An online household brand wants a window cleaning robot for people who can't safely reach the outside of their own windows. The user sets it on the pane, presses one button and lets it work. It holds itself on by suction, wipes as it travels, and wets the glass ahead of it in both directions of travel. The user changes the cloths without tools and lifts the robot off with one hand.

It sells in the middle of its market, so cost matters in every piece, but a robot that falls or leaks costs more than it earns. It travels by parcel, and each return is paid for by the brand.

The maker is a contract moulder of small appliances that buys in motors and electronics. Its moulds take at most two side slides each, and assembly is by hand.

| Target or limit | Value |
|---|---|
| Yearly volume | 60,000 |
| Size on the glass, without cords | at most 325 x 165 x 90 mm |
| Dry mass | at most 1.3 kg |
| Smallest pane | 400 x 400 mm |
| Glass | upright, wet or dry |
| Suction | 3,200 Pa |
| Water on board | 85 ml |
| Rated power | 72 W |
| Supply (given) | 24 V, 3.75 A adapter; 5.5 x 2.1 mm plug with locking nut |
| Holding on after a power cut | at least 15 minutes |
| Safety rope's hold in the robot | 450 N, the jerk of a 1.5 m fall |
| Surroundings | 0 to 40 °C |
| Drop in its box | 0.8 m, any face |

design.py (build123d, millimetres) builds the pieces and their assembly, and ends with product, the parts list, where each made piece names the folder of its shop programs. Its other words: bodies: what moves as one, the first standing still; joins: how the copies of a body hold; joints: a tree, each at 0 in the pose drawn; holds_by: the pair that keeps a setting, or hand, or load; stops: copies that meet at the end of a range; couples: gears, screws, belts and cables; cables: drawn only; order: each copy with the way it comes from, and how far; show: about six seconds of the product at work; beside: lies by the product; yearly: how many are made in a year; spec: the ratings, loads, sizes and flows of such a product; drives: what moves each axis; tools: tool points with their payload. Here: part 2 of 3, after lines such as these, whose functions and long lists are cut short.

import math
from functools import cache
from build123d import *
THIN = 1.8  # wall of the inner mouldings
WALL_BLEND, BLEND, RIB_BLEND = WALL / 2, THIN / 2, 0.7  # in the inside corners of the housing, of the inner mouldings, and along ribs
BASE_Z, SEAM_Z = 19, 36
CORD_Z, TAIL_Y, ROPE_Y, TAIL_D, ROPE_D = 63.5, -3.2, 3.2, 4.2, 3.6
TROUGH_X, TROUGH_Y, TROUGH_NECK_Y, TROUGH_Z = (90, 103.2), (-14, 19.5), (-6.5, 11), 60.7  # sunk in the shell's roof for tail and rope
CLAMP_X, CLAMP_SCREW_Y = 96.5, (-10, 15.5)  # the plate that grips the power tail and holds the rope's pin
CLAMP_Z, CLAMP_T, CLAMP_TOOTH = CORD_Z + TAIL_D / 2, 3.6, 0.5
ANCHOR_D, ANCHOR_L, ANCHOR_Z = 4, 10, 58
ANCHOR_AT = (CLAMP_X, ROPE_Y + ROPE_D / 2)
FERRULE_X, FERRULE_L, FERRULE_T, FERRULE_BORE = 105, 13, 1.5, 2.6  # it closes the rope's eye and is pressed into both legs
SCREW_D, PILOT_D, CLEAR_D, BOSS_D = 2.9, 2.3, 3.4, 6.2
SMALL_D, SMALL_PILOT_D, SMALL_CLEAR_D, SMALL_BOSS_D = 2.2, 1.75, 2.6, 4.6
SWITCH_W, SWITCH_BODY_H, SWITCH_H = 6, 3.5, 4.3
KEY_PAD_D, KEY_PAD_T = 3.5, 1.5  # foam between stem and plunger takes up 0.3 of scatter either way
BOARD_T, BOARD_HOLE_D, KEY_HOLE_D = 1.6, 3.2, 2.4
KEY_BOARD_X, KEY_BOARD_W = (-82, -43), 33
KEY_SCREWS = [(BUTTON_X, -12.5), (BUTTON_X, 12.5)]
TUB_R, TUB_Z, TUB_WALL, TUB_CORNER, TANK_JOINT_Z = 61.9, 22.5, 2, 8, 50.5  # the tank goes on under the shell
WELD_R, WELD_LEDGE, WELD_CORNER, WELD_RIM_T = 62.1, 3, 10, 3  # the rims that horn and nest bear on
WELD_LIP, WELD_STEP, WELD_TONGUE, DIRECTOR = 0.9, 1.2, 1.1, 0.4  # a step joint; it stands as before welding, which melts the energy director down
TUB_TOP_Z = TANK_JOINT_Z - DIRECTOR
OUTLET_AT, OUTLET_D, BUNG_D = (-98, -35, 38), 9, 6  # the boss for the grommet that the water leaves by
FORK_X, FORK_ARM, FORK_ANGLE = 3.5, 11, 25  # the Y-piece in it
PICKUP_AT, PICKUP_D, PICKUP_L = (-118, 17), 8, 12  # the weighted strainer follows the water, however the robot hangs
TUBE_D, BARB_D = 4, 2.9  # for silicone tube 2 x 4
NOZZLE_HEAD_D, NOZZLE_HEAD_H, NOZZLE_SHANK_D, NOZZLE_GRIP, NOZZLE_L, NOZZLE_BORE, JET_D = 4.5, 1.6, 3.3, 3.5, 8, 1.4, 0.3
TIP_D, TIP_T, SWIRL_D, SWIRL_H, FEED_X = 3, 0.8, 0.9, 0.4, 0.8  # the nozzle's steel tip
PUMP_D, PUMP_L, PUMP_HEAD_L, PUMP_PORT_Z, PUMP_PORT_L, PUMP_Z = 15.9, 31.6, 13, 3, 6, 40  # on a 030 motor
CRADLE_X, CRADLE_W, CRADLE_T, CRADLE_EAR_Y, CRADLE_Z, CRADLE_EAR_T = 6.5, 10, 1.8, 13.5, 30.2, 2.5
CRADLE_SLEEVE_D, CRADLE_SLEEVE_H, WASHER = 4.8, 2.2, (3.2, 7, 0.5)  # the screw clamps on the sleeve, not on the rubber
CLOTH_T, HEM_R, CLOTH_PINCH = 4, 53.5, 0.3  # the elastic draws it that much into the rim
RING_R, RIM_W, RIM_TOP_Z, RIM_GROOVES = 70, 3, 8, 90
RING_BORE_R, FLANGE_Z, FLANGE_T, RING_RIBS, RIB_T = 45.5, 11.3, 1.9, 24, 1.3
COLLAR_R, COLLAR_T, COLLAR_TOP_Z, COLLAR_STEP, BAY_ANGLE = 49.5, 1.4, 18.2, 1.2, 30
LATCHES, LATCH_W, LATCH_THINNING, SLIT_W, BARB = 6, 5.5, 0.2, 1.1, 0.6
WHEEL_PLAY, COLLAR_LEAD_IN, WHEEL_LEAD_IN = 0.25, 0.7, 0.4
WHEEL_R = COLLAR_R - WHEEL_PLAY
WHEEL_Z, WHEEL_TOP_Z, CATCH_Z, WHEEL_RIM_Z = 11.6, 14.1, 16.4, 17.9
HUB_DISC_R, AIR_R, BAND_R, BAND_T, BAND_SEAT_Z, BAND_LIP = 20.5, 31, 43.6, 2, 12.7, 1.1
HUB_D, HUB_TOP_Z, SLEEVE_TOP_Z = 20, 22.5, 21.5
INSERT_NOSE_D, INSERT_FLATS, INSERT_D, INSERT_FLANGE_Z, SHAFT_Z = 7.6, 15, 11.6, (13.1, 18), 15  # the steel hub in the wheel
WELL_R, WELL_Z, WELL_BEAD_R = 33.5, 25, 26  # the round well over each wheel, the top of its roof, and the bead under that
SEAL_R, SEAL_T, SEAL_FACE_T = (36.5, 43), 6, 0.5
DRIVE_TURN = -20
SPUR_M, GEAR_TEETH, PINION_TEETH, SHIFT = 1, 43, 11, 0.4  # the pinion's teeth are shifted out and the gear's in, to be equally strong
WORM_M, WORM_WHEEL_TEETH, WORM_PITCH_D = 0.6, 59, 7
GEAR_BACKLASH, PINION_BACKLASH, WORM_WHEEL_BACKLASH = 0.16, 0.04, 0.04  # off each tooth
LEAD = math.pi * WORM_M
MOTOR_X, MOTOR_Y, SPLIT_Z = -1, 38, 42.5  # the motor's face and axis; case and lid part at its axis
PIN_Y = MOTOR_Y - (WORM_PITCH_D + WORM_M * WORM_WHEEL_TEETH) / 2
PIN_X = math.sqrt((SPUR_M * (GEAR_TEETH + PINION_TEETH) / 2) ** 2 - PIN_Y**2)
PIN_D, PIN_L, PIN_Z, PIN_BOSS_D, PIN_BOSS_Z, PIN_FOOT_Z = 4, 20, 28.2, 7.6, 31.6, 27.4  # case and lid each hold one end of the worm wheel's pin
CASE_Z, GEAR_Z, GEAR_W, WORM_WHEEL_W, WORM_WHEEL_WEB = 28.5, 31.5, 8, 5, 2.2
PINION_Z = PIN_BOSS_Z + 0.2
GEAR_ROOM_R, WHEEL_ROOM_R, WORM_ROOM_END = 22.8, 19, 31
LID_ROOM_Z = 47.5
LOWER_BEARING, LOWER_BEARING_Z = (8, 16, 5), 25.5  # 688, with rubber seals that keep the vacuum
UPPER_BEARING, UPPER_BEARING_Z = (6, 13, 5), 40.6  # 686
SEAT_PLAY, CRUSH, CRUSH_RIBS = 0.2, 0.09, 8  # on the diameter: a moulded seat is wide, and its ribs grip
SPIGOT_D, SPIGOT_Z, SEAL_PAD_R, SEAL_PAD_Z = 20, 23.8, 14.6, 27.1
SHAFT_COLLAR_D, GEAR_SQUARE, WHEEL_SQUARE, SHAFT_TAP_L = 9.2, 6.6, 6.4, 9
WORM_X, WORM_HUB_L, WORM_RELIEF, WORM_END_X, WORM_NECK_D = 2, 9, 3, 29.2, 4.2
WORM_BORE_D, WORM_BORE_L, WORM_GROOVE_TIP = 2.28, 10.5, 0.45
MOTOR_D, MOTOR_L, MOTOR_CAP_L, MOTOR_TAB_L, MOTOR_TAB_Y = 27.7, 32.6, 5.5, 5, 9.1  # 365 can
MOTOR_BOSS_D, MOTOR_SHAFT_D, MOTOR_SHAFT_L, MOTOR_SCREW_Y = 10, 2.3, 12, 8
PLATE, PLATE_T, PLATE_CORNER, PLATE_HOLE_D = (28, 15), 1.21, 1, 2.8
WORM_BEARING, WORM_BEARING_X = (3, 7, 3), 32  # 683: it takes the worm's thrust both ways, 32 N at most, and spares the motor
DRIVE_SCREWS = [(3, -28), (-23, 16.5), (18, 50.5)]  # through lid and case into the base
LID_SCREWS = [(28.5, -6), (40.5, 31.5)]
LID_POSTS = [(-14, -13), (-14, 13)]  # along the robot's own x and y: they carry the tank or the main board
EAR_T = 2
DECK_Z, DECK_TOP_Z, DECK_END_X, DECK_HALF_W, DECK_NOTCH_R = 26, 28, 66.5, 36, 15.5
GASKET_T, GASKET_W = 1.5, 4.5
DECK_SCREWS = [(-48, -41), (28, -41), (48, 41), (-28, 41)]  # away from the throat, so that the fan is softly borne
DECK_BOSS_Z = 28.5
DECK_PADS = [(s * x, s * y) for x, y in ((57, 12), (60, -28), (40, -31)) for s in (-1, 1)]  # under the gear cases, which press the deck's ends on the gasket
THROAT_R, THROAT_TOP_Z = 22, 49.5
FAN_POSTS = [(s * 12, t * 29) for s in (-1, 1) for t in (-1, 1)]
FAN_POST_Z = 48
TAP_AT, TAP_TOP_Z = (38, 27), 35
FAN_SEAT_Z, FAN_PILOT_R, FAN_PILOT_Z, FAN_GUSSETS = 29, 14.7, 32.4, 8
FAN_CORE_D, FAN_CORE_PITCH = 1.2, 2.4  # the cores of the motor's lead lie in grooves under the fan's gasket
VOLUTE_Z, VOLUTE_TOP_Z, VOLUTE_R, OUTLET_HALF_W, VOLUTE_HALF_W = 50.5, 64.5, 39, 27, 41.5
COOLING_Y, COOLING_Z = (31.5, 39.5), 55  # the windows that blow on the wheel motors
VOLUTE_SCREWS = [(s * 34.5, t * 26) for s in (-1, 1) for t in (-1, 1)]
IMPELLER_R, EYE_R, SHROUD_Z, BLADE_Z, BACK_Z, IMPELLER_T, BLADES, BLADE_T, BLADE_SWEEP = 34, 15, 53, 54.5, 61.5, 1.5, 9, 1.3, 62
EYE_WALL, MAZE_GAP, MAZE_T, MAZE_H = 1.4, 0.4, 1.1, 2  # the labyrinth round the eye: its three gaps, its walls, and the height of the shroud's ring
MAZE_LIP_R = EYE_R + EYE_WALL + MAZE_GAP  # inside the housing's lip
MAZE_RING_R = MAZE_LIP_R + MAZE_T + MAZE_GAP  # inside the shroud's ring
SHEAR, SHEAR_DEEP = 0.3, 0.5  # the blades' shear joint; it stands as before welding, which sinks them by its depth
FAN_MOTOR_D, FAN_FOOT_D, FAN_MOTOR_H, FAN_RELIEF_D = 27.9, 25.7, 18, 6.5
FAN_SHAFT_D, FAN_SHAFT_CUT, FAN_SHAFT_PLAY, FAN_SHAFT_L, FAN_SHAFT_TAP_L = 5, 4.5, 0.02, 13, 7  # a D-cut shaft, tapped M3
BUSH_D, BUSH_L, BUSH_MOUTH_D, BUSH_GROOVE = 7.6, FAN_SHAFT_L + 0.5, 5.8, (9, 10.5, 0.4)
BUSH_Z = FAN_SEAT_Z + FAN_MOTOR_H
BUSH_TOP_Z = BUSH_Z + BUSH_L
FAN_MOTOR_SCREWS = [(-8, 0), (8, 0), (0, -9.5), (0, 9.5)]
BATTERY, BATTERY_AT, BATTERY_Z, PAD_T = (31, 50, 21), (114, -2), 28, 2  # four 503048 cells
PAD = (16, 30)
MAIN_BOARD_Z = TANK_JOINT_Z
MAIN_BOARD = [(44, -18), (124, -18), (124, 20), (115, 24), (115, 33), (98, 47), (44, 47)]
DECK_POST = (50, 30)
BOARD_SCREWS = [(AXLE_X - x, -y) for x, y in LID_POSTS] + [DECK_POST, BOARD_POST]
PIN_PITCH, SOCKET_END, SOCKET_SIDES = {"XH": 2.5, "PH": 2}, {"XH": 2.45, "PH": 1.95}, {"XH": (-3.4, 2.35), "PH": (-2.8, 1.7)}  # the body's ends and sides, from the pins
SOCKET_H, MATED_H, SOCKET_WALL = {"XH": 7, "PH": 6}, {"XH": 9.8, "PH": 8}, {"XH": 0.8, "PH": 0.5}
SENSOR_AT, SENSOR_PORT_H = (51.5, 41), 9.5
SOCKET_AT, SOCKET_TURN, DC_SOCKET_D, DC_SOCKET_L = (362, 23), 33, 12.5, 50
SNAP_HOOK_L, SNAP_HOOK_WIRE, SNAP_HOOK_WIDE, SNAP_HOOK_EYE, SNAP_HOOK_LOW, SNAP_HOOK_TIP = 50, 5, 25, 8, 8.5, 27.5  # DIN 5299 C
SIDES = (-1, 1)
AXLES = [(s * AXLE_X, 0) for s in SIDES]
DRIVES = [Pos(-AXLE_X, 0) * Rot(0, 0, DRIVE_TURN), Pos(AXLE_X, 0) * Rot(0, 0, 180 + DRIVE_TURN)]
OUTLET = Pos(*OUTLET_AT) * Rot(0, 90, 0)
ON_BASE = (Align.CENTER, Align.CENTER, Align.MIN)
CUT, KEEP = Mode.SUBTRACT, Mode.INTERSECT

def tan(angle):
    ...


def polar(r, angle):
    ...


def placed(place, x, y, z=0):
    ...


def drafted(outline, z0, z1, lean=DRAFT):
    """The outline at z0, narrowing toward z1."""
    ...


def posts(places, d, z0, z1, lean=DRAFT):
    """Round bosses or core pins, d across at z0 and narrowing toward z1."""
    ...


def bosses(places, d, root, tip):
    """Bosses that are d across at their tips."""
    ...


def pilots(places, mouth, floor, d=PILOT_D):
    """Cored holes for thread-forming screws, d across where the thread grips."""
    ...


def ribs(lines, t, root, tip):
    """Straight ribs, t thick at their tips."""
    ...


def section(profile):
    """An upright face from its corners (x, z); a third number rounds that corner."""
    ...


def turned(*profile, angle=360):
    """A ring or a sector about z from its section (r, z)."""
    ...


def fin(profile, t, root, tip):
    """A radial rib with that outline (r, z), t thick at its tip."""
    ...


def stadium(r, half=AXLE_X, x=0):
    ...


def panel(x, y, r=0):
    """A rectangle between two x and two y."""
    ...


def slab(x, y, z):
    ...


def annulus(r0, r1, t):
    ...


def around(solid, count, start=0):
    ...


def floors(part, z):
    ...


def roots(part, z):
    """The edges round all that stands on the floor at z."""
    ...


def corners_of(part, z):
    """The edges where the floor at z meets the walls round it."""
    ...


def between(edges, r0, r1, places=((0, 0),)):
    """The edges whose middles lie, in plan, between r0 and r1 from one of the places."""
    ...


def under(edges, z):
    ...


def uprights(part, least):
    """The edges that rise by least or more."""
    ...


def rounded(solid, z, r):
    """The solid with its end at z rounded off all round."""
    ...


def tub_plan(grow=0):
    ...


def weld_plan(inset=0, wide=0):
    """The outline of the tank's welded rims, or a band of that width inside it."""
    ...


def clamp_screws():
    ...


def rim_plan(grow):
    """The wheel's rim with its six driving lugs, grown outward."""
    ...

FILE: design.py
def make_rim_band():
    """Soft closed-cell EPDM sponge (20 kPa at a quarter), squeezed by 30% with some 25 N; a tongue on each tab shuts the window under a latch."""
    lug = COLLAR_R + COLLAR_STEP
    with BuildPart() as band:
        add(annulus(BAND_R + 0.1, WHEEL_R - 1, BAND_T))
        for r, angle in ((lug - 0.4, BAY_ANGLE - 7), (lug + 0.5, math.degrees((LATCH_W + 1.6 * SLIT_W) / lug))):
            add(around(turned((BAND_R + 1, 0), (r, 0), (r, BAND_T), (BAND_R + 1, BAND_T), angle=angle), LATCHES))
    return band.part


def latch_window():
    """The steel that rises through the flange to form a latch's hook."""
    r = COLLAR_R + COLLAR_STEP
    return drafted(panel((RING_BORE_R - 3, r + 0.75), (-LATCH_W / 2 - 0.9, LATCH_W / 2 + 0.9)), CLOTH_T, CATCH_Z + 0.6, 3)[0]


@cache
def make_ring():
    r, hook_z, foot = COLLAR_R + COLLAR_STEP, CATCH_Z + 0.1, HEM_R - 1
    rim, barb = RING_R - RIM_W, r - WHEEL_PLAY - BARB
    with BuildPart() as ring:
        add(turned((RING_BORE_R, FLANGE_Z), (foot, FLANGE_Z), (RING_R - 1, RIM_TOP_Z), (RING_R, RIM_TOP_Z - 1), (RING_R - 0.1, CLOTH_T + 0.4), (RING_R - 0.5, CLOTH_T),
                   (RING_R - 1.1, CLOTH_T), (RING_R - 1.15, CLOTH_T + 1), (rim + 0.95, CLOTH_T + 1), (rim + 0.9, CLOTH_T), (rim, CLOTH_T),
                   (rim - 0.1, RIM_TOP_Z - FLANGE_T + 0.4), (foot, FLANGE_Z - FLANGE_T), (RING_BORE_R, FLANGE_Z - FLANGE_T)))
        web = [(RING_BORE_R + 0.35, CLOTH_T), (rim + 0.4, CLOTH_T), (rim + 0.4, RIM_TOP_Z - 0.6), (foot, FLANGE_Z - 0.8), (RING_BORE_R + 0.2, FLANGE_Z - 0.8)]
        add(around(fin(web, RIB_T - 0.1, FLANGE_Z, CLOTH_T), RING_RIBS))
        add(drafted(rim_plan(WHEEL_PLAY + COLLAR_T + 0.1), FLANGE_Z, COLLAR_TOP_Z, 0.6))
        add(drafted(rim_plan(WHEEL_PLAY), FLANGE_Z, COLLAR_TOP_Z, -0.6), mode=CUT)
        add(drafted(rim_plan(WHEEL_PLAY + COLLAR_LEAD_IN), COLLAR_TOP_Z, COLLAR_TOP_Z - COLLAR_LEAD_IN, 45), mode=CUT)
        add(around(latch_window(), LATCHES), mode=CUT)
        hook = turned((r + 0.3, hook_z), (r - WHEEL_PLAY, hook_z), (barb, hook_z + BARB * tan(10)), (barb, hook_z + 0.35), (r + 0.1, COLLAR_TOP_Z), (r + 1, COLLAR_TOP_Z), angle=math.degrees((LATCH_W + 0.4) / r))
        add(around(hook, LATCHES))
        for s in SIDES:
            add(around(ribs([((r - 2, s * (LATCH_W + SLIT_W) / 2), (r + 3, s * (LATCH_W + SLIT_W) / 2))], SLIT_W, COLLAR_TOP_Z + 1, FLANGE_Z)[0], LATCHES), mode=CUT)
        back = r + COLLAR_T + 0.1 - LATCH_THINNING
        add(around(turned((back, FLANGE_Z), (r + 3, FLANGE_Z), (r + 3, COLLAR_TOP_Z), (back - 0.1, COLLAR_TOP_Z), angle=math.degrees((LATCH_W + SLIT_W) / r)), LATCHES), mode=CUT)
        add(around(posts([(RING_R + 0.15, 0)], 1, CLOTH_T - 0.5, RIM_TOP_Z, 2)[0], RIM_GROOVES, 2), mode=CUT)  # they grip the cloth
    return ring.part


def cloth_section():
    """The cloth's inside, on the ring, and its outside."""
    slope, hem_z, rim = (FLANGE_Z - RIM_TOP_Z) / (RING_R - HEM_R), FLANGE_Z + CLOTH_T, RING_R - CLOTH_PINCH
    inside = [(HEM_R, hem_z), (HEM_R, FLANGE_Z - slope, CLOTH_T + 0.5), (rim, RIM_TOP_Z - slope + 0.05, 1), (rim, CLOTH_T, 0.6), (0, CLOTH_T)]
    outside = [(0, 0), (rim + CLOTH_T, 0, CLOTH_T + 1), (rim + CLOTH_T, RIM_TOP_Z + CLOTH_T * (1 - slope) - 0.1, CLOTH_T + 1),
               (HEM_R + CLOTH_T, hem_z - 0.9, 0.5), (HEM_R + CLOTH_T, hem_z)]
    return inside, outside


def make_cloth():
    inside, outside = cloth_section()
    with BuildPart() as cloth:
        add(turned(*outside, *inside))
    return cloth.part


# Tank's tub and spray

def tub_body(inset):
    with BuildPart() as body:
        add(drafted(tub_plan(-inset), TUB_TOP_Z, TUB_Z + inset))
        add(posts(AXLES[:1], 2 * (WELL_R + THIN + 1.2 + inset), BASE_Z, WELL_Z + 0.8 + inset, 4), mode=CUT)
        add(posts(AXLES[:1], 2 * (GEAR_ROOM_R + THIN + 1 + inset), BASE_Z, SPLIT_Z + EAR_T + 0.7 + inset), mode=CUT)
        if inset in (0, TUB_WALL):
            fillet(under(body.edges(), TUB_TOP_Z - 1), TUB_WALL / 2)
    return body.part


def outlet_bore():
    return posts([(0, 0)], BUNG_D, 0, -8, 0.5)[0].moved(OUTLET)


@cache
def make_tank_tub():
    with BuildPart() as tub:
        add(tub_body(0))
        add(drafted(weld_plan(-2), TUB_TOP_Z, TUB_TOP_Z - WELD_RIM_T, 0))
        fillet(roots(tub, TUB_TOP_Z - WELD_RIM_T), RIB_BLEND)
        add(drafted(weld_plan(), TUB_TOP_Z, BASE_Z), mode=KEEP)
        add(bosses([(0, 0)], OUTLET_D, -7, 0)[0].moved(OUTLET))
        add(tub_body(TUB_WALL), mode=CUT)
        add(drafted(weld_plan(WELD_LIP), TUB_TOP_Z, TUB_TOP_Z - WELD_STEP, 0), mode=CUT)
        add(outlet_bore(), mode=CUT)
    return tub.part


def fork_arm(angle):
    """A barb of the Y-piece, along z from where the three meet."""
    return Pos(0, 0, FORK_X) * Rot(0, angle, 0)


def make_fork():
    arms = [fork_arm(angle) for angle in (180, -FORK_ANGLE, FORK_ANGLE)]
    with BuildPart() as fork:
        with Locations((0, 0, FORK_X)):
            Box(BARB_D + 1, BARB_D + 0.6, 3)
        with Locations(*arms):
            Cylinder(BARB_D / 2, FORK_ARM, align=ON_BASE)
        with Locations((0, 0, FORK_X)):
            Box(1.8, 1.8, 1.6, mode=CUT)
        with Locations(*arms):
            Cylinder(0.8, FORK_ARM, align=ON_BASE, mode=CUT)
    return fork.part


def make_pickup():
    """The tube enters at z = 0. Its spring-loaded foot valve opens at 0.05 bar, so the 0.02 bar of water over a nozzle cannot siphon; mesh and valve are left out"""
    mouth = 5 + PICKUP_L
    with BuildPart() as pickup:
        add(turned((0.8, 0), (BARB_D / 2, 0), (BARB_D / 2, 5), (PICKUP_D / 2, 5, 0.8), (PICKUP_D / 2, mouth, 0.6), (3, mouth), (3, mouth - 2), (0.8, mouth - 3)))
    return pickup.part


def make_nozzle():
    """The body of a misting nozzle, from its head down to the barb for the 2 x 4 tube."""
    head, shank, barb, bore = NOZZLE_HEAD_D / 2, NOZZLE_SHANK_D / 2, BARB_D / 2, NOZZLE_BORE / 2
    with BuildPart() as nozzle:
        add(turned((0, NOZZLE_HEAD_H), (head - 0.3, NOZZLE_HEAD_H), (head, NOZZLE_HEAD_H - 0.3), (head, 0), (shank, 0), (shank, -NOZZLE_GRIP), (barb - 0.2, -NOZZLE_GRIP - 0.5),
                   (barb - 0.2, 2.2 - NOZZLE_L), (barb, 1.8 - NOZZLE_L), (barb - 0.35, -NOZZLE_L), (bore, -NOZZLE_L), (bore, 0), (0, 0)))
        add(posts([(0, 0)], TIP_D, NOZZLE_HEAD_H - TIP_T, NOZZLE_HEAD_H, 0) + posts([(s * FEED_X, 0) for s in SIDES], 0.6, -1.5, NOZZLE_HEAD_H, 0), mode=CUT)
    return nozzle.part


def make_nozzle_tip():
    """Two slots spin the water in its chamber; at 1.2 bar 30 ml/min leave the jet as a cone of mist, which wets the pad's path."""
    with BuildPart() as tip:
        Cylinder(TIP_D / 2, TIP_T, align=ON_BASE)
        add(turned((0, 0), (SWIRL_D / 2, 0), (SWIRL_D / 2, SWIRL_H), (JET_D / 2, SWIRL_H + 0.2), (JET_D / 2, TIP_T), (0, TIP_T)), mode=CUT)
        add(around(slab((0, FEED_X + 0.3), (0.1, 0.1 + JET_D), (0, SWIRL_H)), 2), mode=CUT)
    return tip.part


def make_pump():
    """Along x from its front face; the inlet lies above the outlet."""
    with BuildPart() as pump:
        with Locations(Rot(0, 90, 0)):
            Cylinder(PUMP_D / 2, PUMP_HEAD_L, align=ON_BASE)
            Cylinder(PUMP_D / 2 - 0.2, PUMP_L, align=ON_BASE)
        add([slab((PUMP_HEAD_L, PUMP_L), (s * 6, s * PUMP_D), (-PUMP_D, PUMP_D)) for s in SIDES], mode=CUT)
        with Locations(*[Pos(0, 0, s * PUMP_PORT_Z) * Rot(0, -90, 0) for s in SIDES]):
            Cylinder(BARB_D / 2, PUMP_PORT_L, align=ON_BASE)
            Cylinder(0.7, PUMP_PORT_L, align=ON_BASE, mode=CUT)
    return pump.part


def make_pump_cradle():
    """A rubber ring, stretched over the pump's head; its ear points to +y."""
    foot = CRADLE_Z - PUMP_Z
    with BuildPart() as cradle:
        with BuildSketch(Plane.YZ):
            Circle(PUMP_D / 2 + CRADLE_T)
            with Locations((-3, foot)):
                Rectangle(CRADLE_EAR_Y + 7.5, CRADLE_EAR_T, align=(Align.MIN, Align.MIN))
            Circle(PUMP_D / 2 - 0.2, mode=CUT)
        extrude(amount=CRADLE_W / 2, both=True)
        add(posts([(0, CRADLE_EAR_Y)], CRADLE_SLEEVE_D, foot, foot + CRADLE_EAR_T, 0), mode=CUT)
    return cradle.part


# Wheel drive

def teeth_plan(module, count, backlash, shift=0):
    """Involute teeth at 20 degrees with rounded roots; one of them stands on +x."""
    pitch = module * count / 2
    base, tip, root = pitch * math.cos(math.radians(20)), pitch + (1 + shift) * module, pitch - (1.25 - shift) * module
    thick = (math.pi / 2 + 2 * shift * tan(20)) * module - backlash

    def half(r):
        roll = math.acos(min(base / r, 1))
        return math.degrees(thick / (2 * pitch) + tan(20) - math.radians(20) - math.tan(roll) + roll)

    low, arcs, edges = max(base, root + 0.25 * module), 2 if count < 20 else 1, []
    flank_r = [low + (tip - low) * (j / (2 * arcs)) ** 1.5 for j in range(2 * arcs + 1)]
    for k in range(count):
        a, b = k * 360 / count, (k + 1) * 360 / count
        rise, fall = [polar(r, a - half(r)) for r in flank_r], [polar(r, a + half(r)) for r in flank_r[::-1]]
        edges += [Edge.make_three_point_arc(*side[j:j + 3]) for side in (rise, fall) for j in range(0, 2 * arcs, 2)]
        edges += [Edge.make_line(rise[-1], fall[0]),
                  Edge.make_bezier(*[polar(r, at) for r, at in ((low, a + half(low)), ((4 * root - low) / 3, a + half(low)), ((4 * root - low) / 3, b - half(low)), (low, b - half(low)))])]
    return Face(Wire(edges))


def square_drive(d, flats):
    with BuildSketch() as plan:
        Circle(d / 2)
        Rectangle(flats, flats, mode=KEEP)
    return plan.sketch


@cache
def make_output_gear():
    """At the peak of 2.1 N m its teeth bear 26 MPa and its square 21 MPa."""
    rim, hub, web = SPUR_M * (GEAR_TEETH / 2 - SHIFT) - 3.6, 6.8, (GEAR_W - 2.6) / 2
    with BuildPart() as gear:
        extrude(teeth_plan(SPUR_M, GEAR_TEETH, GEAR_BACKLASH, -SHIFT), GEAR_W, dir=(0, 0, 1))
        add(turned((hub, 0), (rim, 0), (rim - 0.1, web), (hub + 0.1, web)), mode=CUT)
        add(turned((hub, GEAR_W), (rim, GEAR_W), (rim - 0.1, GEAR_W - web), (hub + 0.1, GEAR_W - web)), mode=CUT)
        add(drafted(square_drive(SHAFT_COLLAR_D - 0.05, GEAR_SQUARE - 0.05), 0, GEAR_W, 0), mode=CUT)
        for face, inward in ((0, 0.4), (GEAR_W, -0.4)):
            add(drafted(square_drive(SHAFT_COLLAR_D + 0.65, GEAR_SQUARE + 0.65), face, face + inward, 45), mode=CUT)
    return gear.part


@cache
def make_worm_wheel():
    """The worm wheel, right hand at the worm's lead of 4.9 degrees, with the pinion that drives the output gear; the pinion's teeth bear 24 MPa at the peak."""
    low = SPLIT_Z - WORM_WHEEL_W / 2 - PINION_Z
    top, rim, hub = low + WORM_WHEEL_W, WORM_M * WORM_WHEEL_TEETH / 2 - 2.6, PIN_D / 2 + 1.8
    twist = math.degrees(WORM_WHEEL_W / WORM_PITCH_D / WORM_WHEEL_TEETH)  # from the middle to each face
    teeth = teeth_plan(WORM_M, WORM_WHEEL_TEETH, WORM_WHEEL_BACKLASH)
    with BuildPart() as gear:
        extrude(teeth_plan(SPUR_M, PINION_TEETH, PINION_BACKLASH, SHIFT), low, dir=(0, 0, 1))
        add(Solid.extrude_linear_with_rotation(teeth.moved(Pos(0, 0, low) * Rot(0, 0, -twist)), (0, 0, low), (0, 0, WORM_WHEEL_W), 2 * twist))
        add(turned((hub, top), (rim, top), (rim - 0.1, low + WORM_WHEEL_WEB), (hub + 0.1, low + WORM_WHEEL_WEB)), mode=CUT)
        add(posts([(0, 0)], PIN_D + 0.15, 0, low, 0) + posts([(0, 0)], PIN_D + 0.15, low, top, -0.55) + posts([(0, 0)], PIN_D + 0.9, 0, 0.5, 45), mode=CUT)  # parallel under the pinion
    return gear.part


def worm_sizes():
    """Outside and root radius, and where along the worm its relief, thread, neck and journal start and end."""
    shoulder = WORM_BEARING_X - WORM_X
    return (WORM_PITCH_D / 2 + WORM_M, WORM_PITCH_D / 2 - 1.25 * WORM_M, WORM_HUB_L, WORM_HUB_L + WORM_RELIEF, WORM_END_X - WORM_X, shoulder, shoulder + WORM_BEARING[2] + 0.2)


@cache
def make_worm():
    """Single start, right hand; its bore is pressed on the motor's shaft, and its journal is bonded in its bearing."""
    tip, root, hub, start, end, shoulder, length = worm_sizes()
    bore, neck, journal, flare = WORM_BORE_D / 2, WORM_NECK_D / 2, WORM_BEARING[0] / 2 - 0.015, (tip + 0.3 - root) * tan(20)
    gap = section([(root, -WORM_GROOVE_TIP / 2), (tip + 0.3, -WORM_GROOVE_TIP / 2 - flare), (tip + 0.3, WORM_GROOVE_TIP / 2 + flare), (root, WORM_GROOVE_TIP / 2)])
    turn = Solid.sweep(gap, Wire([Edge.make_helix(LEAD, LEAD, root)]), is_frenet=True)
    with BuildPart() as worm:
        add(turned((bore + 0.3, 0), (tip, 0), (tip, hub), (root - 0.15, hub), (root - 0.15, start), (tip, start), (tip, end - 0.8), (tip - 0.8, end), (neck, end), (neck, shoulder),
                   (journal, shoulder), (journal, length - 0.3), (journal - 0.3, length), (0, length), (0, WORM_BORE_L + bore / tan(59)), (bore, WORM_BORE_L), (bore, 0.3)).rotate(Axis.Z, 77))
        for k in range(math.ceil((end - start + 2) / LEAD)):
            add(turn.moved(Pos(0, 0, start - 1 + k * LEAD)), mode=CUT)
    return worm.part


def shaft_levels():
    """Heights on the output shaft: its foot, the top of the wheel's flats, the collar, the gear's seat, the upper shoulder and the tip."""
    return [z - SHAFT_Z for z in (SHAFT_Z, HUB_TOP_Z + 0.5, LOWER_BEARING_Z + LOWER_BEARING[2], GEAR_Z, UPPER_BEARING_Z - 0.2, UPPER_BEARING_Z + UPPER_BEARING[2] - 0.2)]


def make_output_shaft():
    foot, flats, collar, seat, shoulder, tip = shaft_levels()
    r, small, big = LOWER_BEARING[0] / 2, UPPER_BEARING[0] / 2, SHAFT_COLLAR_D / 2
    with BuildPart() as shaft:
        add(turned((0, foot), (r - 0.4, foot), (r, 0.4), (r, collar), (big, collar), (big, shoulder - 0.8), (big - 0.8, shoulder), (small, shoulder),
                   (small, tip - 0.4), (small - 0.4, tip), (0, tip)))
        for z0, z1, across in ((foot, flats, WHEEL_SQUARE), (seat, shoulder, GEAR_SQUARE)):
            add(around(slab((across / 2, big), (-big, big), (z0, z1)), 4), mode=CUT)
        add(turned((0, foot), (2, foot), (2, SHAFT_TAP_L), (1.65, SHAFT_TAP_L), (1.65, SHAFT_TAP_L + 2.5), (0, SHAFT_TAP_L + 3.5)), mode=CUT)  # M4
    return shaft.part


def make_motor_plate():
    with BuildPart() as plate:
        with BuildSketch():
            RectangleRounded(*PLATE, PLATE_CORNER)
            Circle(MOTOR_BOSS_D / 2 + 0.05, mode=CUT)
            with Locations((-MOTOR_SCREW_Y, 0), (MOTOR_SCREW_Y, 0)):
                Circle(PLATE_HOLE_D / 2, mode=CUT)
        extrude(amount=PLATE_T)
    return plate.part


def gear_room(grow=0, output=True):
    """The room for the gears and the worm, grown by a wall."""
    back, wide, narrow = MOTOR_X + PLATE_T + 0.1 - grow, MOTOR_SCREW_Y + 3.5 + grow, 6 + grow
    with BuildSketch() as plan:
        if output:
            Circle(GEAR_ROOM_R + grow)
        with Locations((PIN_X, PIN_Y)):
            Circle(WHEEL_ROOM_R + grow)
        Polygon((back, MOTOR_Y - wide), (WORM_ROOM_END + grow, MOTOR_Y - wide), (WORM_ROOM_END + grow, MOTOR_Y + narrow), (8 + grow / 2, MOTOR_Y + narrow),
                (4 + grow / 2, MOTOR_Y + wide), (back, MOTOR_Y + wide), align=None)
    return plan.sketch


def case_flange():
    with BuildSketch() as plan:
        add(gear_room(THIN))
        for (x, y), (u, v) in zip(DRIVE_SCREWS + LID_SCREWS, [(0, 0), (0, 0), (DRIVE_SCREWS[2][0], MOTOR_Y - 9), (PIN_X, PIN_Y), (PIN_X, PIN_Y + 8)]):
            with Locations(Pos(x, y) * Rot(0, 0, math.degrees(math.atan2(v - y, u - x)))):
                add(stadium(3.9, 4, 4))
    return plan.sketch


def plate_pocket(grow=0):
    return panel((MOTOR_X - 0.05 - grow, MOTOR_X + PLATE_T + 0.1 + grow), (MOTOR_Y - PLATE[0] / 2 - 0.1 - grow, MOTOR_Y + PLATE[0] / 2 + 0.1 + grow))


def worm_bearing_boss(side):
    """The half that the case (side -1) or the lid (side 1) carries."""
    r, long = WORM_BEARING[1] / 2 + THIN, WORM_BEARING[2] + 2.1
    return Solid.make_cylinder(r, long, Plane((WORM_BEARING_X - 0.3, MOTOR_Y, SPLIT_Z), x_dir=(0, side, 0), z_dir=(1, 0, 0)), 180)


def crush_ribs(d, floor, mouth):
    """Round ribs in a bearing's seat, with a lead-in at its mouth."""
    places = [polar((d - CRUSH) / 2 + 0.8, (k + 0.5) * 360 / CRUSH_RIBS) for k in range(CRUSH_RIBS)]
    lead_in = posts([(0, 0)], d + 0.1, mouth, floor, 12)[0]
    return [rib - lead_in for rib in posts(places, 1.6, floor, mouth, 0)]


def motor_cuts(side):
    """What the motor and the worm's bearing take from the case (side -1) or the lid (side 1)."""
    along = lambda x, r, length: Solid.make_cylinder(r, length, Plane((x, MOTOR_Y, SPLIT_Z), z_dir=(1, 0, 0)))
    reach = SPLIT_Z + side * PLATE[1] / 2
    return [along(MOTOR_X - 5.05, MOTOR_D / 2 + 0.25, 5), *drafted(panel((MOTOR_X - 5, MOTOR_X - 0.05), (MOTOR_Y - 10, MOTOR_Y + 10)), SPLIT_Z, SPLIT_Z + side * 20, 0),
            along(WORM_ROOM_END - 1, WORM_BEARING[1] / 2 - 0.7, WORM_BEARING[2] + 2.7), along(WORM_BEARING_X - 0.05, WORM_BEARING[1] / 2, WORM_BEARING[2] + 0.1),
            *drafted(plate_pocket(0.05), SPLIT_Z, reach + side * 0.05, 0.5),
            *drafted(panel((MOTOR_X + 0.5, MOTOR_X + 3), (MOTOR_Y - MOTOR_SCREW_Y - 3.5, MOTOR_Y + MOTOR_SCREW_Y + 3.5)), SPLIT_Z, reach + side * 0.05 if side < 0 else LID_ROOM_Z)]


@cache
def make_gear_case():
    floor, pin, axis = CASE_Z + THIN, [(PIN_X, PIN_Y)], [(0, 0)]
    with BuildPart() as case:
        add(rounded(drafted(gear_room(THIN), SPLIT_Z - EAR_T, CASE_Z)[0], CASE_Z, BLEND + THIN))
        add(drafted(case_flange(), SPLIT_Z, SPLIT_Z - EAR_T, 0))
        add(drafted(plate_pocket(THIN + 0.1), SPLIT_Z, SPLIT_Z - PLATE[1] / 2 - THIN))
        add(bosses(LID_SCREWS, BOSS_D - 0.4, SPLIT_Z - EAR_T, SPLIT_Z - 9.5))
        add(ribs([(p, (PIN_X, PIN_Y)) for p in LID_SCREWS], 4.6, SPLIT_Z - EAR_T, SPLIT_Z - 9.5))
        add(bosses(axis, SPIGOT_D - 0.2, CASE_Z, SPIGOT_Z) + bosses(axis, 2 * SEAL_PAD_R, CASE_Z, SEAL_PAD_Z) + bosses(pin, PIN_BOSS_D, CASE_Z, PIN_FOOT_Z))
        fillet([edge for edge in roots(case, CASE_Z) if edge.radius > PIN_BOSS_D], BLEND)
        fillet(roots(case, SEAL_PAD_Z), RIB_BLEND / 2)
        add(worm_bearing_boss(-1))
        add(posts(LID_SCREWS, 4.8, SPLIT_Z, SPLIT_Z + 0.9, 5))  # they locate the lid
        add(rounded(drafted(gear_room(), SPLIT_Z, floor)[0], floor, BLEND), mode=CUT)
        add(bosses(pin, PIN_BOSS_D, floor, PIN_BOSS_Z) + bosses(axis, SPIGOT_D - 0.4, floor, floor + 0.8))
        fillet(roots(case, floor), RIB_BLEND)
        add(motor_cuts(-1), mode=CUT)
        seat = (LOWER_BEARING[1] + SEAT_PLAY) / 2
        add(turned((0, SPIGOT_Z), (6.8, SPIGOT_Z), (6.8, LOWER_BEARING_Z), (seat, LOWER_BEARING_Z), (seat, floor + 0.3), (seat + 0.5, floor + 0.8), (0, floor + 0.8)), mode=CUT)
        add(crush_ribs(LOWER_BEARING[1], LOWER_BEARING_Z, floor + 0.3))
        add(posts(pin, PIN_D - 0.04, PIN_Z, PIN_BOSS_Z, 0) + posts(pin, PIN_D + 0.5, PIN_BOSS_Z, PIN_BOSS_Z - 0.3, 45), mode=CUT)
        add(posts(DRIVE_SCREWS, CLEAR_D, SPLIT_Z - EAR_T, SPLIT_Z, 0), mode=CUT)
        add(pilots(LID_SCREWS, SPLIT_Z + 1, SPLIT_Z - 8.2), mode=CUT)
    return case.part


def lid_posts():
    return [placed(Rot(0, 0, -DRIVE_TURN), *p)[:2] for p in LID_POSTS]

@cache
def make_gear_lid():
    pin, axis, seat_top = [(PIN_X, PIN_Y)], [(0, 0)], UPPER_BEARING_Z + UPPER_BEARING[2]
    with BuildPart() as lid:
        add(drafted(case_flange(), SPLIT_Z, SPLIT_Z + EAR_T, 0))
        add(drafted(gear_room(THIN - 0.1, output=False), SPLIT_Z + EAR_T, LID_ROOM_Z + THIN))
        add(drafted(plate_pocket(THIN + 0.1), SPLIT_Z, SPLIT_Z + PLATE[1] / 2 + THIN))
        add(bosses(axis, UPPER_BEARING[1] + 3.6, SPLIT_Z + EAR_T, seat_top + 2.3) + bosses(axis, UPPER_BEARING[1] + 3.4, SPLIT_Z, UPPER_BEARING_Z - 0.4))
        add(bosses(lid_posts(), BOSS_D - 0.4, SPLIT_Z + EAR_T, TANK_JOINT_Z) + posts(pin, PIN_BOSS_D, LID_ROOM_Z + THIN, LID_ROOM_Z + THIN + 0.5, 30))
        add(worm_bearing_boss(1))
        add(drafted(gear_room(output=False), SPLIT_Z, LID_ROOM_Z), mode=CUT)
        add(bosses(pin, PIN_BOSS_D, LID_ROOM_Z, SPLIT_Z + WORM_WHEEL_W / 2 + 0.3))
        add(motor_cuts(1), mode=CUT)
        seat = (UPPER_BEARING[1] + SEAT_PLAY) / 2
        add(turned((0, UPPER_BEARING_Z - 0.4), (seat + 0.4, UPPER_BEARING_Z - 0.4), (seat, UPPER_BEARING_Z), (seat, seat_top), (5.4, seat_top), (5.4, seat_top + 0.6), (0, seat_top + 0.6)), mode=CUT)
        add(crush_ribs(UPPER_BEARING[1], seat_top, UPPER_BEARING_Z))
        add(posts(pin, PIN_D + 0.1, SPLIT_Z, PIN_Z + PIN_L + 0.3, 0), mode=CUT)
        add(posts(DRIVE_SCREWS + LID_SCREWS, CLEAR_D, SPLIT_Z, SPLIT_Z + EAR_T, 0) + posts(LID_SCREWS, 4.95, SPLIT_Z, SPLIT_Z + 1, 5), mode=CUT)
        add(pilots(lid_posts(), TANK_JOINT_Z, SPLIT_Z), mode=CUT)
    return lid.part


def make_drive_motor():
    down = (Align.CENTER, Align.CENTER, Align.MAX)
    with BuildPart() as motor:
        Cylinder(MOTOR_D / 2, MOTOR_L - MOTOR_CAP_L, align=down)
        fillet(motor.edges().group_by(Axis.Z)[-1], 0.9)
        Cylinder(MOTOR_D / 2 - 0.5, MOTOR_L, align=down)
        Cylinder(MOTOR_BOSS_D / 2, 2, align=ON_BASE)
        Cylinder(MOTOR_SHAFT_D / 2 + 0.02, 6, mode=CUT)
        with Locations((0, 0, -MOTOR_L)):
            Cylinder(MOTOR_BOSS_D / 2, MOTOR_TAB_L / 2, align=down)
            with Locations((-MOTOR_TAB_Y, 0), (MOTOR_TAB_Y, 0)):
                Box(0.4, 2.8, MOTOR_TAB_L, align=down)
        with Locations((-MOTOR_SCREW_Y, 0), (MOTOR_SCREW_Y, 0)):
            Cylinder(1.25, 7, mode=CUT)
    return motor.part


def make_drive_motor_shaft():
    with BuildPart() as shaft:
        with Locations((0, 0, -2.9)):
            Cylinder(MOTOR_SHAFT_D / 2, MOTOR_SHAFT_L + 2.9, align=ON_BASE)
        chamfer(shaft.edges().group_by(Axis.Z)[-1], 0.2)
    return shaft.part


def make_worm_bearing_inner():
    return annulus(WORM_BEARING[0] / 2, 2.15, WORM_BEARING[2])


def make_worm_bearing_outer():
    return annulus(2.2, WORM_BEARING[1] / 2, WORM_BEARING[2])


def make_lower_bearing_inner():
    return annulus(LOWER_BEARING[0] / 2, 5.3, LOWER_BEARING[2])


def make_lower_bearing_outer():
    return annulus(5.35, LOWER_BEARING[1] / 2, LOWER_BEARING[2])


def make_upper_bearing_inner():
    return annulus(UPPER_BEARING[0] / 2, 4.1, UPPER_BEARING[2])


def make_upper_bearing_outer():
    return annulus(4.15, UPPER_BEARING[1] / 2, UPPER_BEARING[2])


def make_gear_pin():
    return dowel(PIN_D, PIN_L)


def make_anchor_pin():
    return dowel(ANCHOR_D, ANCHOR_L)


def dowel(d, length):
    with BuildPart() as pin:
        Cylinder(d / 2, length, align=ON_BASE)
        chamfer(pin.edges().filter_by(GeomType.CIRCLE), d / 10)
    return pin.part


# Seals

def make_seal_foam():
    """Soft microcellular urethane, squeezed by 27%: it presses its slippery face on the wheel with about 15 N."""
    return annulus(*SEAL_R, SEAL_T)


def make_seal_face():
    return annulus(*SEAL_R, SEAL_FACE_T)


def make_spigot_gasket():
    return annulus(SPIGOT_D / 2 + 0.3, SEAL_PAD_R, 3)


def make_fan_gasket():
    return annulus(THROAT_R - 1, THROAT_R + 2.6, GASKET_T)


def deck_plan(inset=0):
    with BuildSketch() as plan:
        Rectangle(2 * (DECK_END_X - inset), 2 * (DECK_HALF_W - inset))
        with Locations(*AXLES):
            Circle(DECK_NOTCH_R + inset, mode=CUT)
        fillet([v for v in plan.vertices() if abs(v.Y) > 1], 1.5)
    return plan.sketch


def make_chamber_gasket():
    with BuildPart() as gasket:
        with BuildSketch():
            add(deck_plan(0.6))
            add(deck_plan(0.6 + GASKET_W), mode=CUT)
        extrude(amount=GASKET_T)
    return gasket.part


def make_button_pad():
    with BuildPart() as pad:
        Cylinder(KEY_PAD_D / 2, KEY_PAD_T, align=ON_BASE)
    return pad.part


def make_foam_pad():
    with BuildPart() as pad:
        with BuildSketch():
            RectangleRounded(*PAD, 2)
        extrude(amount=PAD_T)
    return pad.part


# Vacuum chamber and fan

@cache
def make_chamber_cover():
    """The fan motor stands in a cup that deep gussets tie to the throat, and ribs tie the housing's posts to that. This unit first whirls at 30,000 rpm;
    as a whole it rocks on deck and gasket under 13,500, so both lie well clear of the 19,500 to 22,500 that it runs at."""
    cup = (FAN_FOOT_D + 0.1) / 2
    gusset = [(cup + 0.7, DECK_Z), (THROAT_R + 0.8, DECK_Z), (THROAT_R + 0.8, THROAT_TOP_Z - 2.5), (THROAT_R - 1, THROAT_TOP_Z - 2.5), (FAN_PILOT_R + 0.1, FAN_PILOT_Z), (cup + 0.7, FAN_PILOT_Z)]
    with BuildPart() as deck:
        add(drafted(deck_plan(), DECK_Z, DECK_TOP_Z, 0))
        add(bosses(DECK_SCREWS, BOSS_D + 4.4, DECK_Z, DECK_BOSS_Z + THIN))
        add(ribs([((x, y * 0.8), (x, y * 0.95)) for x, y in DECK_SCREWS], 7, DECK_Z, DECK_TOP_Z))
        add(bosses([(0, 0)], 2 * (THROAT_R + THIN) - 0.3, DECK_TOP_Z, THROAT_TOP_Z))
        add(bosses(FAN_POSTS, BOSS_D - 0.4, DECK_TOP_Z, FAN_POST_Z) + bosses([DECK_POST], BOSS_D - 0.4, DECK_TOP_Z, MAIN_BOARD_Z))
        add(ribs([((x * THROAT_R / math.hypot(x, y), y * THROAT_R / math.hypot(x, y)), (x, y)) for x, y in FAN_POSTS], 1.2, DECK_TOP_Z, FAN_POST_Z - 1.5))
        add(posts([TAP_AT], 3.4, DECK_TOP_Z, TAP_TOP_Z, 1.5))  # for the pressure sensor's tube
        fillet(under(uprights(deck, 15), FAN_POST_Z - 1), RIB_BLEND)
        fillet(roots(deck, DECK_TOP_Z), BLEND)
        add(posts(DECK_PADS, 3, DECK_TOP_Z, CASE_Z, 20))
        add(posts([placed(drive, PIN_X, PIN_Y) for drive in DRIVES], PIN_BOSS_D + 1.2, DECK_TOP_Z, PIN_FOOT_Z - 0.2, 10), mode=CUT)  # clear of the gear pins' seats
        add(posts([(0, 0)], 2 * THROAT_R + 0.4, THROAT_TOP_Z, DECK_Z, 0.6), mode=CUT)
        add(turned((0, DECK_Z), (FAN_PILOT_R + 0.1, DECK_Z), (FAN_PILOT_R, FAN_PILOT_Z), (cup + 0.4, FAN_PILOT_Z), (cup, FAN_PILOT_Z - 0.5), (cup, FAN_SEAT_Z), (0, FAN_SEAT_Z)))
        add(around(fin(gusset, 1.3, DECK_Z, THROAT_TOP_Z), FAN_GUSSETS, 180 / FAN_GUSSETS))
        fillet(under(between(uprights(deck, 15), THROAT_R - 0.5, THROAT_R + 0.5), THROAT_TOP_Z - 1), RIB_BLEND)
        add(drafted(panel((-3.4, 3.4), (0, FAN_PILOT_R + 1)), FAN_PILOT_Z, FAN_SEAT_Z), mode=CUT)  # for the motor's lead
        add([slab((x - FAN_CORE_D / 2, x + FAN_CORE_D / 2), (THROAT_R - 1, THROAT_R + 3), (THROAT_TOP_Z - FAN_CORE_D, THROAT_TOP_Z)) for x in (-FAN_CORE_PITCH, 0, FAN_CORE_PITCH)], mode=CUT)
        add(posts(DECK_SCREWS, BOSS_D + 0.2, DECK_Z, DECK_BOSS_Z, 3) + posts(DECK_SCREWS, CLEAR_D, DECK_BOSS_Z, DECK_BOSS_Z + THIN, 0), mode=CUT)
        add(posts(FAN_MOTOR_SCREWS, CLEAR_D, DECK_Z, FAN_SEAT_Z, 0) + posts([(0, 0)], FAN_RELIEF_D, DECK_Z, FAN_SEAT_Z, 0) + posts([TAP_AT], 1.2, TAP_TOP_Z, DECK_Z, -0.6), mode=CUT)
        add(pilots(FAN_POSTS, FAN_POST_Z, FAN_POST_Z - 9.5) + pilots([DECK_POST], MAIN_BOARD_Z, MAIN_BOARD_Z - 9.5), mode=CUT)
        add(posts(FAN_POSTS + [DECK_POST], 3.2, DECK_Z, FAN_POST_Z - 11), mode=CUT)
    return deck.part


def make_grommet():
    """It seals the Y-piece in the tank's outlet."""
    r = BUNG_D / 2 + 0.4
    with BuildPart() as bung:
        add(turned((1.3, -3.2), (r - 0.5, -3.2), (r, -2.7), (r, 0), (r + 1.2, 0), (r + 1.2, 1.5), (1.3, 1.5)))
    return bung.part


def volute_plan(grow, reach):
    with BuildSketch() as plan:
        Circle(VOLUTE_R + grow)
        Rectangle(2 * (OUTLET_HALF_W + grow), 2 * reach)
    return plan.sketch


@cache
def make_fan_housing():
    """It leads the air from the impeller to both grilles; the swirl drives a part of it through a window onto each wheel motor."""
    floor, foot = VOLUTE_Z + THIN, VOLUTE_Z - MAZE_T
    groove = (MAZE_RING_R - MAZE_GAP, MAZE_RING_R + MAZE_T + MAZE_GAP)
    with BuildSketch() as plan:
        add(volute_plan(THIN + 0.15, VOLUTE_HALF_W))
        with Locations(*VOLUTE_SCREWS):
            Circle(BOSS_D / 2 + 0.1)
        fillet([v for v in plan.vertices() if 1 < abs(v.Y) < VOLUTE_HALF_W - 1], RIB_BLEND)
    with BuildSketch() as room:
        add(volute_plan(0.15, VOLUTE_HALF_W + 5))
        fillet([v for v in room.vertices() if 1 < abs(v.Y) < VOLUTE_HALF_W - 1], RIB_BLEND + THIN)
    with BuildPart() as housing:
        add(drafted(plan.sketch, VOLUTE_Z, VOLUTE_TOP_Z, 0.6))
        add(posts(VOLUTE_SCREWS, 4.8, VOLUTE_TOP_Z, VOLUTE_TOP_Z + 0.8, 5))
        add(bosses(FAN_POSTS, BOSS_D + 3.4, VOLUTE_Z, FAN_POST_Z - 1))
        fillet(roots(housing, VOLUTE_Z), BLEND)
        add(rounded(drafted(room.sketch, VOLUTE_TOP_Z, floor, 0.6)[0], floor, BLEND), mode=CUT)
        add(posts(FAN_POSTS, BOSS_D + 0.4, floor, FAN_POST_Z + 1.6) + posts(FAN_POSTS, CLEAR_D, FAN_POST_Z, floor, 0) + posts(FAN_POSTS, BOSS_D + 0.1, FAN_POST_Z - 1, FAN_POST_Z, 8), mode=CUT)
        add(rounded(posts([(0, 0)], 2 * (groove[1] + MAZE_T), VOLUTE_Z, foot)[0], foot, BLEND))
        add(annulus(*groove, THIN).moved(Pos(0, 0, VOLUTE_Z)), mode=CUT)  # the shroud's ring runs in it
        add(posts([(0, 0)], 2 * MAZE_LIP_R, foot, floor, 0), mode=CUT)
        add(pilots(VOLUTE_SCREWS, VOLUTE_TOP_Z + 1, floor), mode=CUT)
        add(around(drafted(panel((-OUTLET_HALF_W - 4, 2 - OUTLET_HALF_W), COOLING_Y), VOLUTE_TOP_Z, COOLING_Z)[0], 2), mode=CUT)
    return housing.part


def make_fan_lid():
    top = VOLUTE_TOP_Z + EAR_T
    with BuildSketch() as plan:
        add(volute_plan(THIN, VOLUTE_HALF_W - 0.2))
        with Locations(*VOLUTE_SCREWS):
            Circle(4.2)
    with BuildPart() as lid:
        add(drafted(plan.sketch, VOLUTE_TOP_Z, top, 0))
        add(posts(VOLUTE_SCREWS, CLEAR_D, VOLUTE_TOP_Z, top, 0) + posts(VOLUTE_SCREWS, 4.95, VOLUTE_TOP_Z, VOLUTE_TOP_Z + 0.9, 5), mode=CUT)
    return lid.part


def blades_plan(t):
    """Blades that curve back from the way it turns, anticlockwise."""
    inner, outer = EYE_R + 1.8, IMPELLER_R - 1.8
    with BuildSketch() as blade:
        SlotArc(Edge.make_three_point_arc(polar(inner, 0), polar((inner + outer) / 2, -BLADE_SWEEP * 0.58), polar(outer, -BLADE_SWEEP)), t)
    with BuildSketch() as plan:
        with PolarLocations(0, BLADES):
            add(blade.sketch)
    return plan.sketch


def bush_outline():
    """The bush's outside (r, z), from its foot up."""
    r, (low, high, deep) = BUSH_D / 2, BUSH_GROOVE
    return [(r - 0.3, 0), (r, 0.3), (r, low), (r - deep, low), (r - deep, high), (r, high), (r, BUSH_L)]


def bush_room():
    return turned((0, 0), *bush_outline(), (0, BUSH_L))


def d_cut(play=0):
    """The section of the fan motor's shaft; its flat looks along +x."""
    r = FAN_SHAFT_D / 2
    with BuildSketch() as plan:
        Circle(r - play / 2)
        add(panel((FAN_SHAFT_CUT - r - play, FAN_SHAFT_D), (-r, r)), mode=CUT)
    return plan.sketch


def make_impeller_bush():
    """Knurled beside its groove, where the impeller is moulded over it. Its bore, 5 H7 with a flat, slides on the motor's shaft, and a screw clamps it on the bell, metal on metal."""
    with BuildPart() as bush:
        add(bush_room())
        extrude(d_cut(), BUSH_L, mode=CUT)
        add(posts([(0, 0)], BUSH_MOUTH_D, 0, 1.5, 45), mode=CUT)
    return bush.part


@cache
def make_impeller():
    """Once welded, it is balanced to G6.3 on an arbor like the motor's shaft, by nicking the outer ring on its back."""
    top, hub, ring_w, ring_h = BACK_Z + IMPELLER_T, BUSH_D / 2 + 1.6, 2.4, 0.7
    with BuildPart() as impeller:
        add(posts([(0, 0)], 2 * IMPELLER_R, BACK_Z, top, 0))
        add(drafted(blades_plan(BLADE_T), BLADE_Z, BACK_Z, -0.6))
        fillet(roots(impeller, BACK_Z), IMPELLER_T / 2)
        add(turned((0, SHROUD_Z), (hub, SHROUD_Z), (hub + 0.15, BACK_Z, 2), (hub + 3, BACK_Z), (hub + 3, BACK_Z + 1), (0, BACK_Z + 1)))
        add([annulus(r, r + ring_w, ring_h).moved(Pos(0, 0, top)) for r in (hub - 0.4, IMPELLER_R - 4.4)])
        fillet(between(floors(impeller, top).edges(), 0, IMPELLER_R - 1), ring_h / 2)
        add(bush_room().moved(Pos(0, 0, BUSH_Z)), mode=CUT)
        add(posts([(0, 0)], BUSH_D, BUSH_TOP_Z, top, -3), mode=CUT)  # the well for the screw's head and washer
    return impeller.part


@cache
def make_impeller_shroud():
    top = BLADE_Z + 0.5
    with BuildPart() as shroud:
        add(turned((EYE_R, VOLUTE_Z), (EYE_R + EYE_WALL - 0.05, VOLUTE_Z), (EYE_R + EYE_WALL, SHROUD_Z), (IMPELLER_R, SHROUD_Z), (IMPELLER_R, top), (EYE_R + 0.05, top, 0.5)))
        add(annulus(MAZE_RING_R, MAZE_RING_R + MAZE_T, MAZE_H).moved(Pos(0, 0, SHROUD_Z - MAZE_H)))  # it keeps the blown air from running back to the eye
        add(drafted(blades_plan(BLADE_T + 0.1), BLADE_Z, top + 0.1, 0), mode=CUT)  # these grooves locate the blades
        add(drafted(blades_plan(BLADE_T - SHEAR), BLADE_Z - SHEAR_DEEP, BLADE_Z, 0), mode=CUT)  # and they are welded into these narrower ones
    return shroud.part


def make_fan_stator():
    with BuildPart() as stator:
        Cylinder(FAN_FOOT_D / 2, 4, align=ON_BASE)
        Cylinder(5, 6, align=ON_BASE)
        with Locations((0, 0, 5)):
            Cylinder(11, 9, align=ON_BASE)  # the wound stack
        add(posts(FAN_MOTOR_SCREWS, 3, 0, 3.6, 0) + posts([(0, 0)], 4.06, 0, 14, 0), mode=CUT)
    return stator.part


def make_fan_rotor():
    r, top = FAN_MOTOR_D / 2, FAN_MOTOR_H + FAN_SHAFT_L
    with BuildPart() as rotor:
        add(turned((0, 0.5), (2, 0.5), (2, 14.2), (11.3, 14.2), (11.3, 4.6), (r, 4.6), (r, 15), (r - 1.5, 16.3), (5.5, 17), (5.5, FAN_MOTOR_H), (0, FAN_MOTOR_H)))
        add(drafted(d_cut(FAN_SHAFT_PLAY), FAN_MOTOR_H, top, 0))
        chamfer(corners_of(rotor, top), 0.3)
        add(posts([(0, 0)], 3, top, top - FAN_SHAFT_TAP_L, 0), mode=CUT)
    return rotor.part


# Electrics

def make_main_board():
    with BuildPart() as board:
        with BuildSketch():
            Polygon(*MAIN_BOARD, align=None)
            with Locations(*BOARD_SCREWS):
                Circle(BOARD_HOLE_D / 2, mode=CUT)
        extrude(amount=BOARD_T)
    return board.part


def make_button_board():
    with BuildPart() as board:
        with BuildSketch():
            add(panel(KEY_BOARD_X, (-KEY_BOARD_W / 2, KEY_BOARD_W / 2)))
            with Locations(*KEY_SCREWS):
                Circle(KEY_HOLE_D / 2, mode=CUT)
        extrude(amount=BOARD_T)
    return board.part


def make_switch_body():
    with BuildPart() as body:
        Box(SWITCH_W, SWITCH_W, SWITCH_BODY_H, align=ON_BASE)
        with GridLocations(SWITCH_W + 1.5, 4.5, 2, 2):
            Box(1.8, 0.7, 0.3, align=ON_BASE)
        with Locations((0, 0, SWITCH_BODY_H)):
            Cylinder(1.85, 2.6, mode=CUT)
    return body.part


def make_switch_plunger():
    with BuildPart() as plunger:
        with Locations((0, 0, SWITCH_BODY_H - 0.8)):
            Cylinder(1.75, SWITCH_H - SWITCH_BODY_H + 0.8, align=ON_BASE)
    return plunger.part


def jst_sizes(series, ways):
    return (ways - 1) * PIN_PITCH[series] / 2 + SOCKET_END[series], *SOCKET_SIDES[series], SOCKET_WALL[series]


def jst_socket(series, ways):
    half, back, front, wall = jst_sizes(series, ways)
    with BuildPart() as socket:
        add(slab((-half, half), (back, front), (0, SOCKET_H[series])))
        add(slab((wall - half, half - wall), (back + wall, front - wall), (2, SOCKET_H[series])), mode=CUT)
        add([slab((s * (half - 2.6), s * (half - 1.4)), (0, front), (3, SOCKET_H[series])) for s in SIDES], mode=CUT)  # keyways
    return socket.part


def jst_plug(series, ways):
    half, back, front, wall = jst_sizes(series, ways)
    grip, top = wall - 0.02, MATED_H[series]
    with BuildPart() as plug:
        add(slab((grip - half, half - grip), (back + grip, front - grip), (2, top)))
        add(slab((-half, half), (back + grip, front - grip), (top - 0.8, top)))
        add([slab((s * (half - 2.5), s * (half - 1.5)), (0, front - 0.1), (3.2, top - 1)) for s in SIDES])
    return plug.part


def make_socket_2():
    return jst_socket("XH", 2)


def make_socket_3():
    return jst_socket("XH", 3)


def make_socket_4():
    return jst_socket("XH", 4)


def make_socket_5():
    return jst_socket("XH", 5)


def make_small_socket_2():
    return jst_socket("PH", 2)


def make_small_socket_5():
    return jst_socket("PH", 5)


def make_plug_2():
    return jst_plug("XH", 2)


def make_plug_3():
    return jst_plug("XH", 3)


def make_plug_4():
    return jst_plug("XH", 4)


def make_plug_5():
    return jst_plug("XH", 5)


def make_small_plug_2():
    return jst_plug("PH", 2)


def make_small_plug_5():
    return jst_plug("PH", 5)


def make_pressure_sensor():
    with BuildPart() as sensor:
        Box(7, 7, 3.5, align=ON_BASE)
        Cylinder(1.5, SENSOR_PORT_H, align=ON_BASE)
        add(posts([(0, 0)], 1, 3, SENSOR_PORT_H, 0), mode=CUT)
    return sensor.part


def make_battery():
    with BuildPart() as pack:
        Box(*BATTERY, align=ON_BASE)
        fillet(pack.edges().filter_by(Axis.Y), 2)
    return pack.part


def make_cord_clamp():
    """Its tooth squeezes the tail by a fifth; its socket holds the upper end of the rope's pin, and the trough's shoulders take the pull off its screws."""
    top, play = CLAMP_Z + CLAMP_T, 0.2
    with BuildPart() as clamp:
        add(drafted(panel((TROUGH_X[0], TROUGH_X[1] - play), (TROUGH_Y[0] + play, TROUGH_Y[1] - play), 1.5), CLAMP_Z, top))
        add(drafted(panel((CLAMP_X - 1, CLAMP_X + 1), (TAIL_Y - 2.4, TAIL_Y + 2.4)), CLAMP_Z, CLAMP_Z - CLAMP_TOOTH, 30))
        add(posts(clamp_screws(), SMALL_CLEAR_D, CLAMP_Z, top, 0) + posts(clamp_screws(), SMALL_BOSS_D + 0.2, top, CLAMP_Z + THIN), mode=CUT)
        add(posts([ANCHOR_AT], ANCHOR_D + 0.15, CLAMP_Z, ANCHOR_Z + ANCHOR_L + 0.2, 0), mode=CUT)
    return clamp.part


def make_ferrule():
    """As pressed on both legs of the rope's eye, along x."""
    with BuildPart() as ferrule:
        with BuildSketch(Plane.YZ):
            SlotCenterToCenter(ROPE_D, FERRULE_BORE + 2 * FERRULE_T)
            SlotCenterToCenter(ROPE_D, FERRULE_BORE, mode=CUT)
        extrude(amount=FERRULE_L)
    return ferrule.part


def make_dc_socket():
    """The inline socket for a 5.5 x 2.1 plug with a locking nut; the tail enters at z = 0."""
    r = DC_SOCKET_D / 2
    with BuildPart() as socket:
        add(turned((0, 0), (3, 0), (4, 9), (r - 1, 10), (r - 0.8, 26), (r, 27), (r, DC_SOCKET_L, 2), (2.8, DC_SOCKET_L), (2.8, DC_SOCKET_L - 10), (1, DC_SOCKET_L - 10), (1, DC_SOCKET_L - 2), (0, DC_SOCKET_L - 2)))
    return socket.part


def make_snap_hook_hook():
    small, big = (SNAP_HOOK_EYE + SNAP_HOOK_WIRE) / 2, (SNAP_HOOK_WIDE - SNAP_HOOK_WIRE) / 2  # radii of the two ends, to the wire's middle
    high = SNAP_HOOK_L - 1.5 * SNAP_HOOK_WIRE - big
    turn = 180 + 2 * math.degrees(math.atan2(big - small, high - SNAP_HOOK_EYE / 2))
    with BuildPart() as hook:
        with BuildLine(Plane.XZ):  # from the gate's tip over the wide end, down the back and round to the rivet
            Line((small, SNAP_HOOK_TIP), (small, high))
            top = CenterArc((small - big, high), big, 0, turn)
            end = CenterArc((0, SNAP_HOOK_EYE / 2), small, turn, 360 - turn)
            Line(top @ 1, end @ 0)
            Line(end @ 1, (small, SNAP_HOOK_LOW + SNAP_HOOK_WIRE / 2))
        with BuildSketch(Plane((small, 0, SNAP_HOOK_LOW + SNAP_HOOK_WIRE / 2))):
            Circle(SNAP_HOOK_WIRE / 2)
        sweep()
        with Locations(*[(small, s * SNAP_HOOK_WIRE * 0.68, z) for s in (-1, 1) for z in (SNAP_HOOK_LOW + SNAP_HOOK_WIRE * 0.25, SNAP_HOOK_TIP - SNAP_HOOK_WIRE * 0.1)]):
            Box(2 * SNAP_HOOK_WIRE, SNAP_HOOK_WIRE, 2 * SNAP_HOOK_WIRE, mode=Mode.SUBTRACT)  # both ends are flattened, to go into the gate's forks
        with Locations((small - 0.83 * SNAP_HOOK_WIRE, 0, SNAP_HOOK_TIP + 0.45 * SNAP_HOOK_WIRE)):
            Box(2 * SNAP_HOOK_WIRE, SNAP_HOOK_WIRE, 0.44 * SNAP_HOOK_WIRE, mode=Mode.SUBTRACT)  # the notch that holds the gate's pin under load
        with Locations(Location((small, 0, SNAP_HOOK_LOW), (90, 0, 0))):
            Cylinder(0.175 * SNAP_HOOK_WIRE + 0.05, SNAP_HOOK_WIRE, mode=Mode.SUBTRACT)
    return hook.part
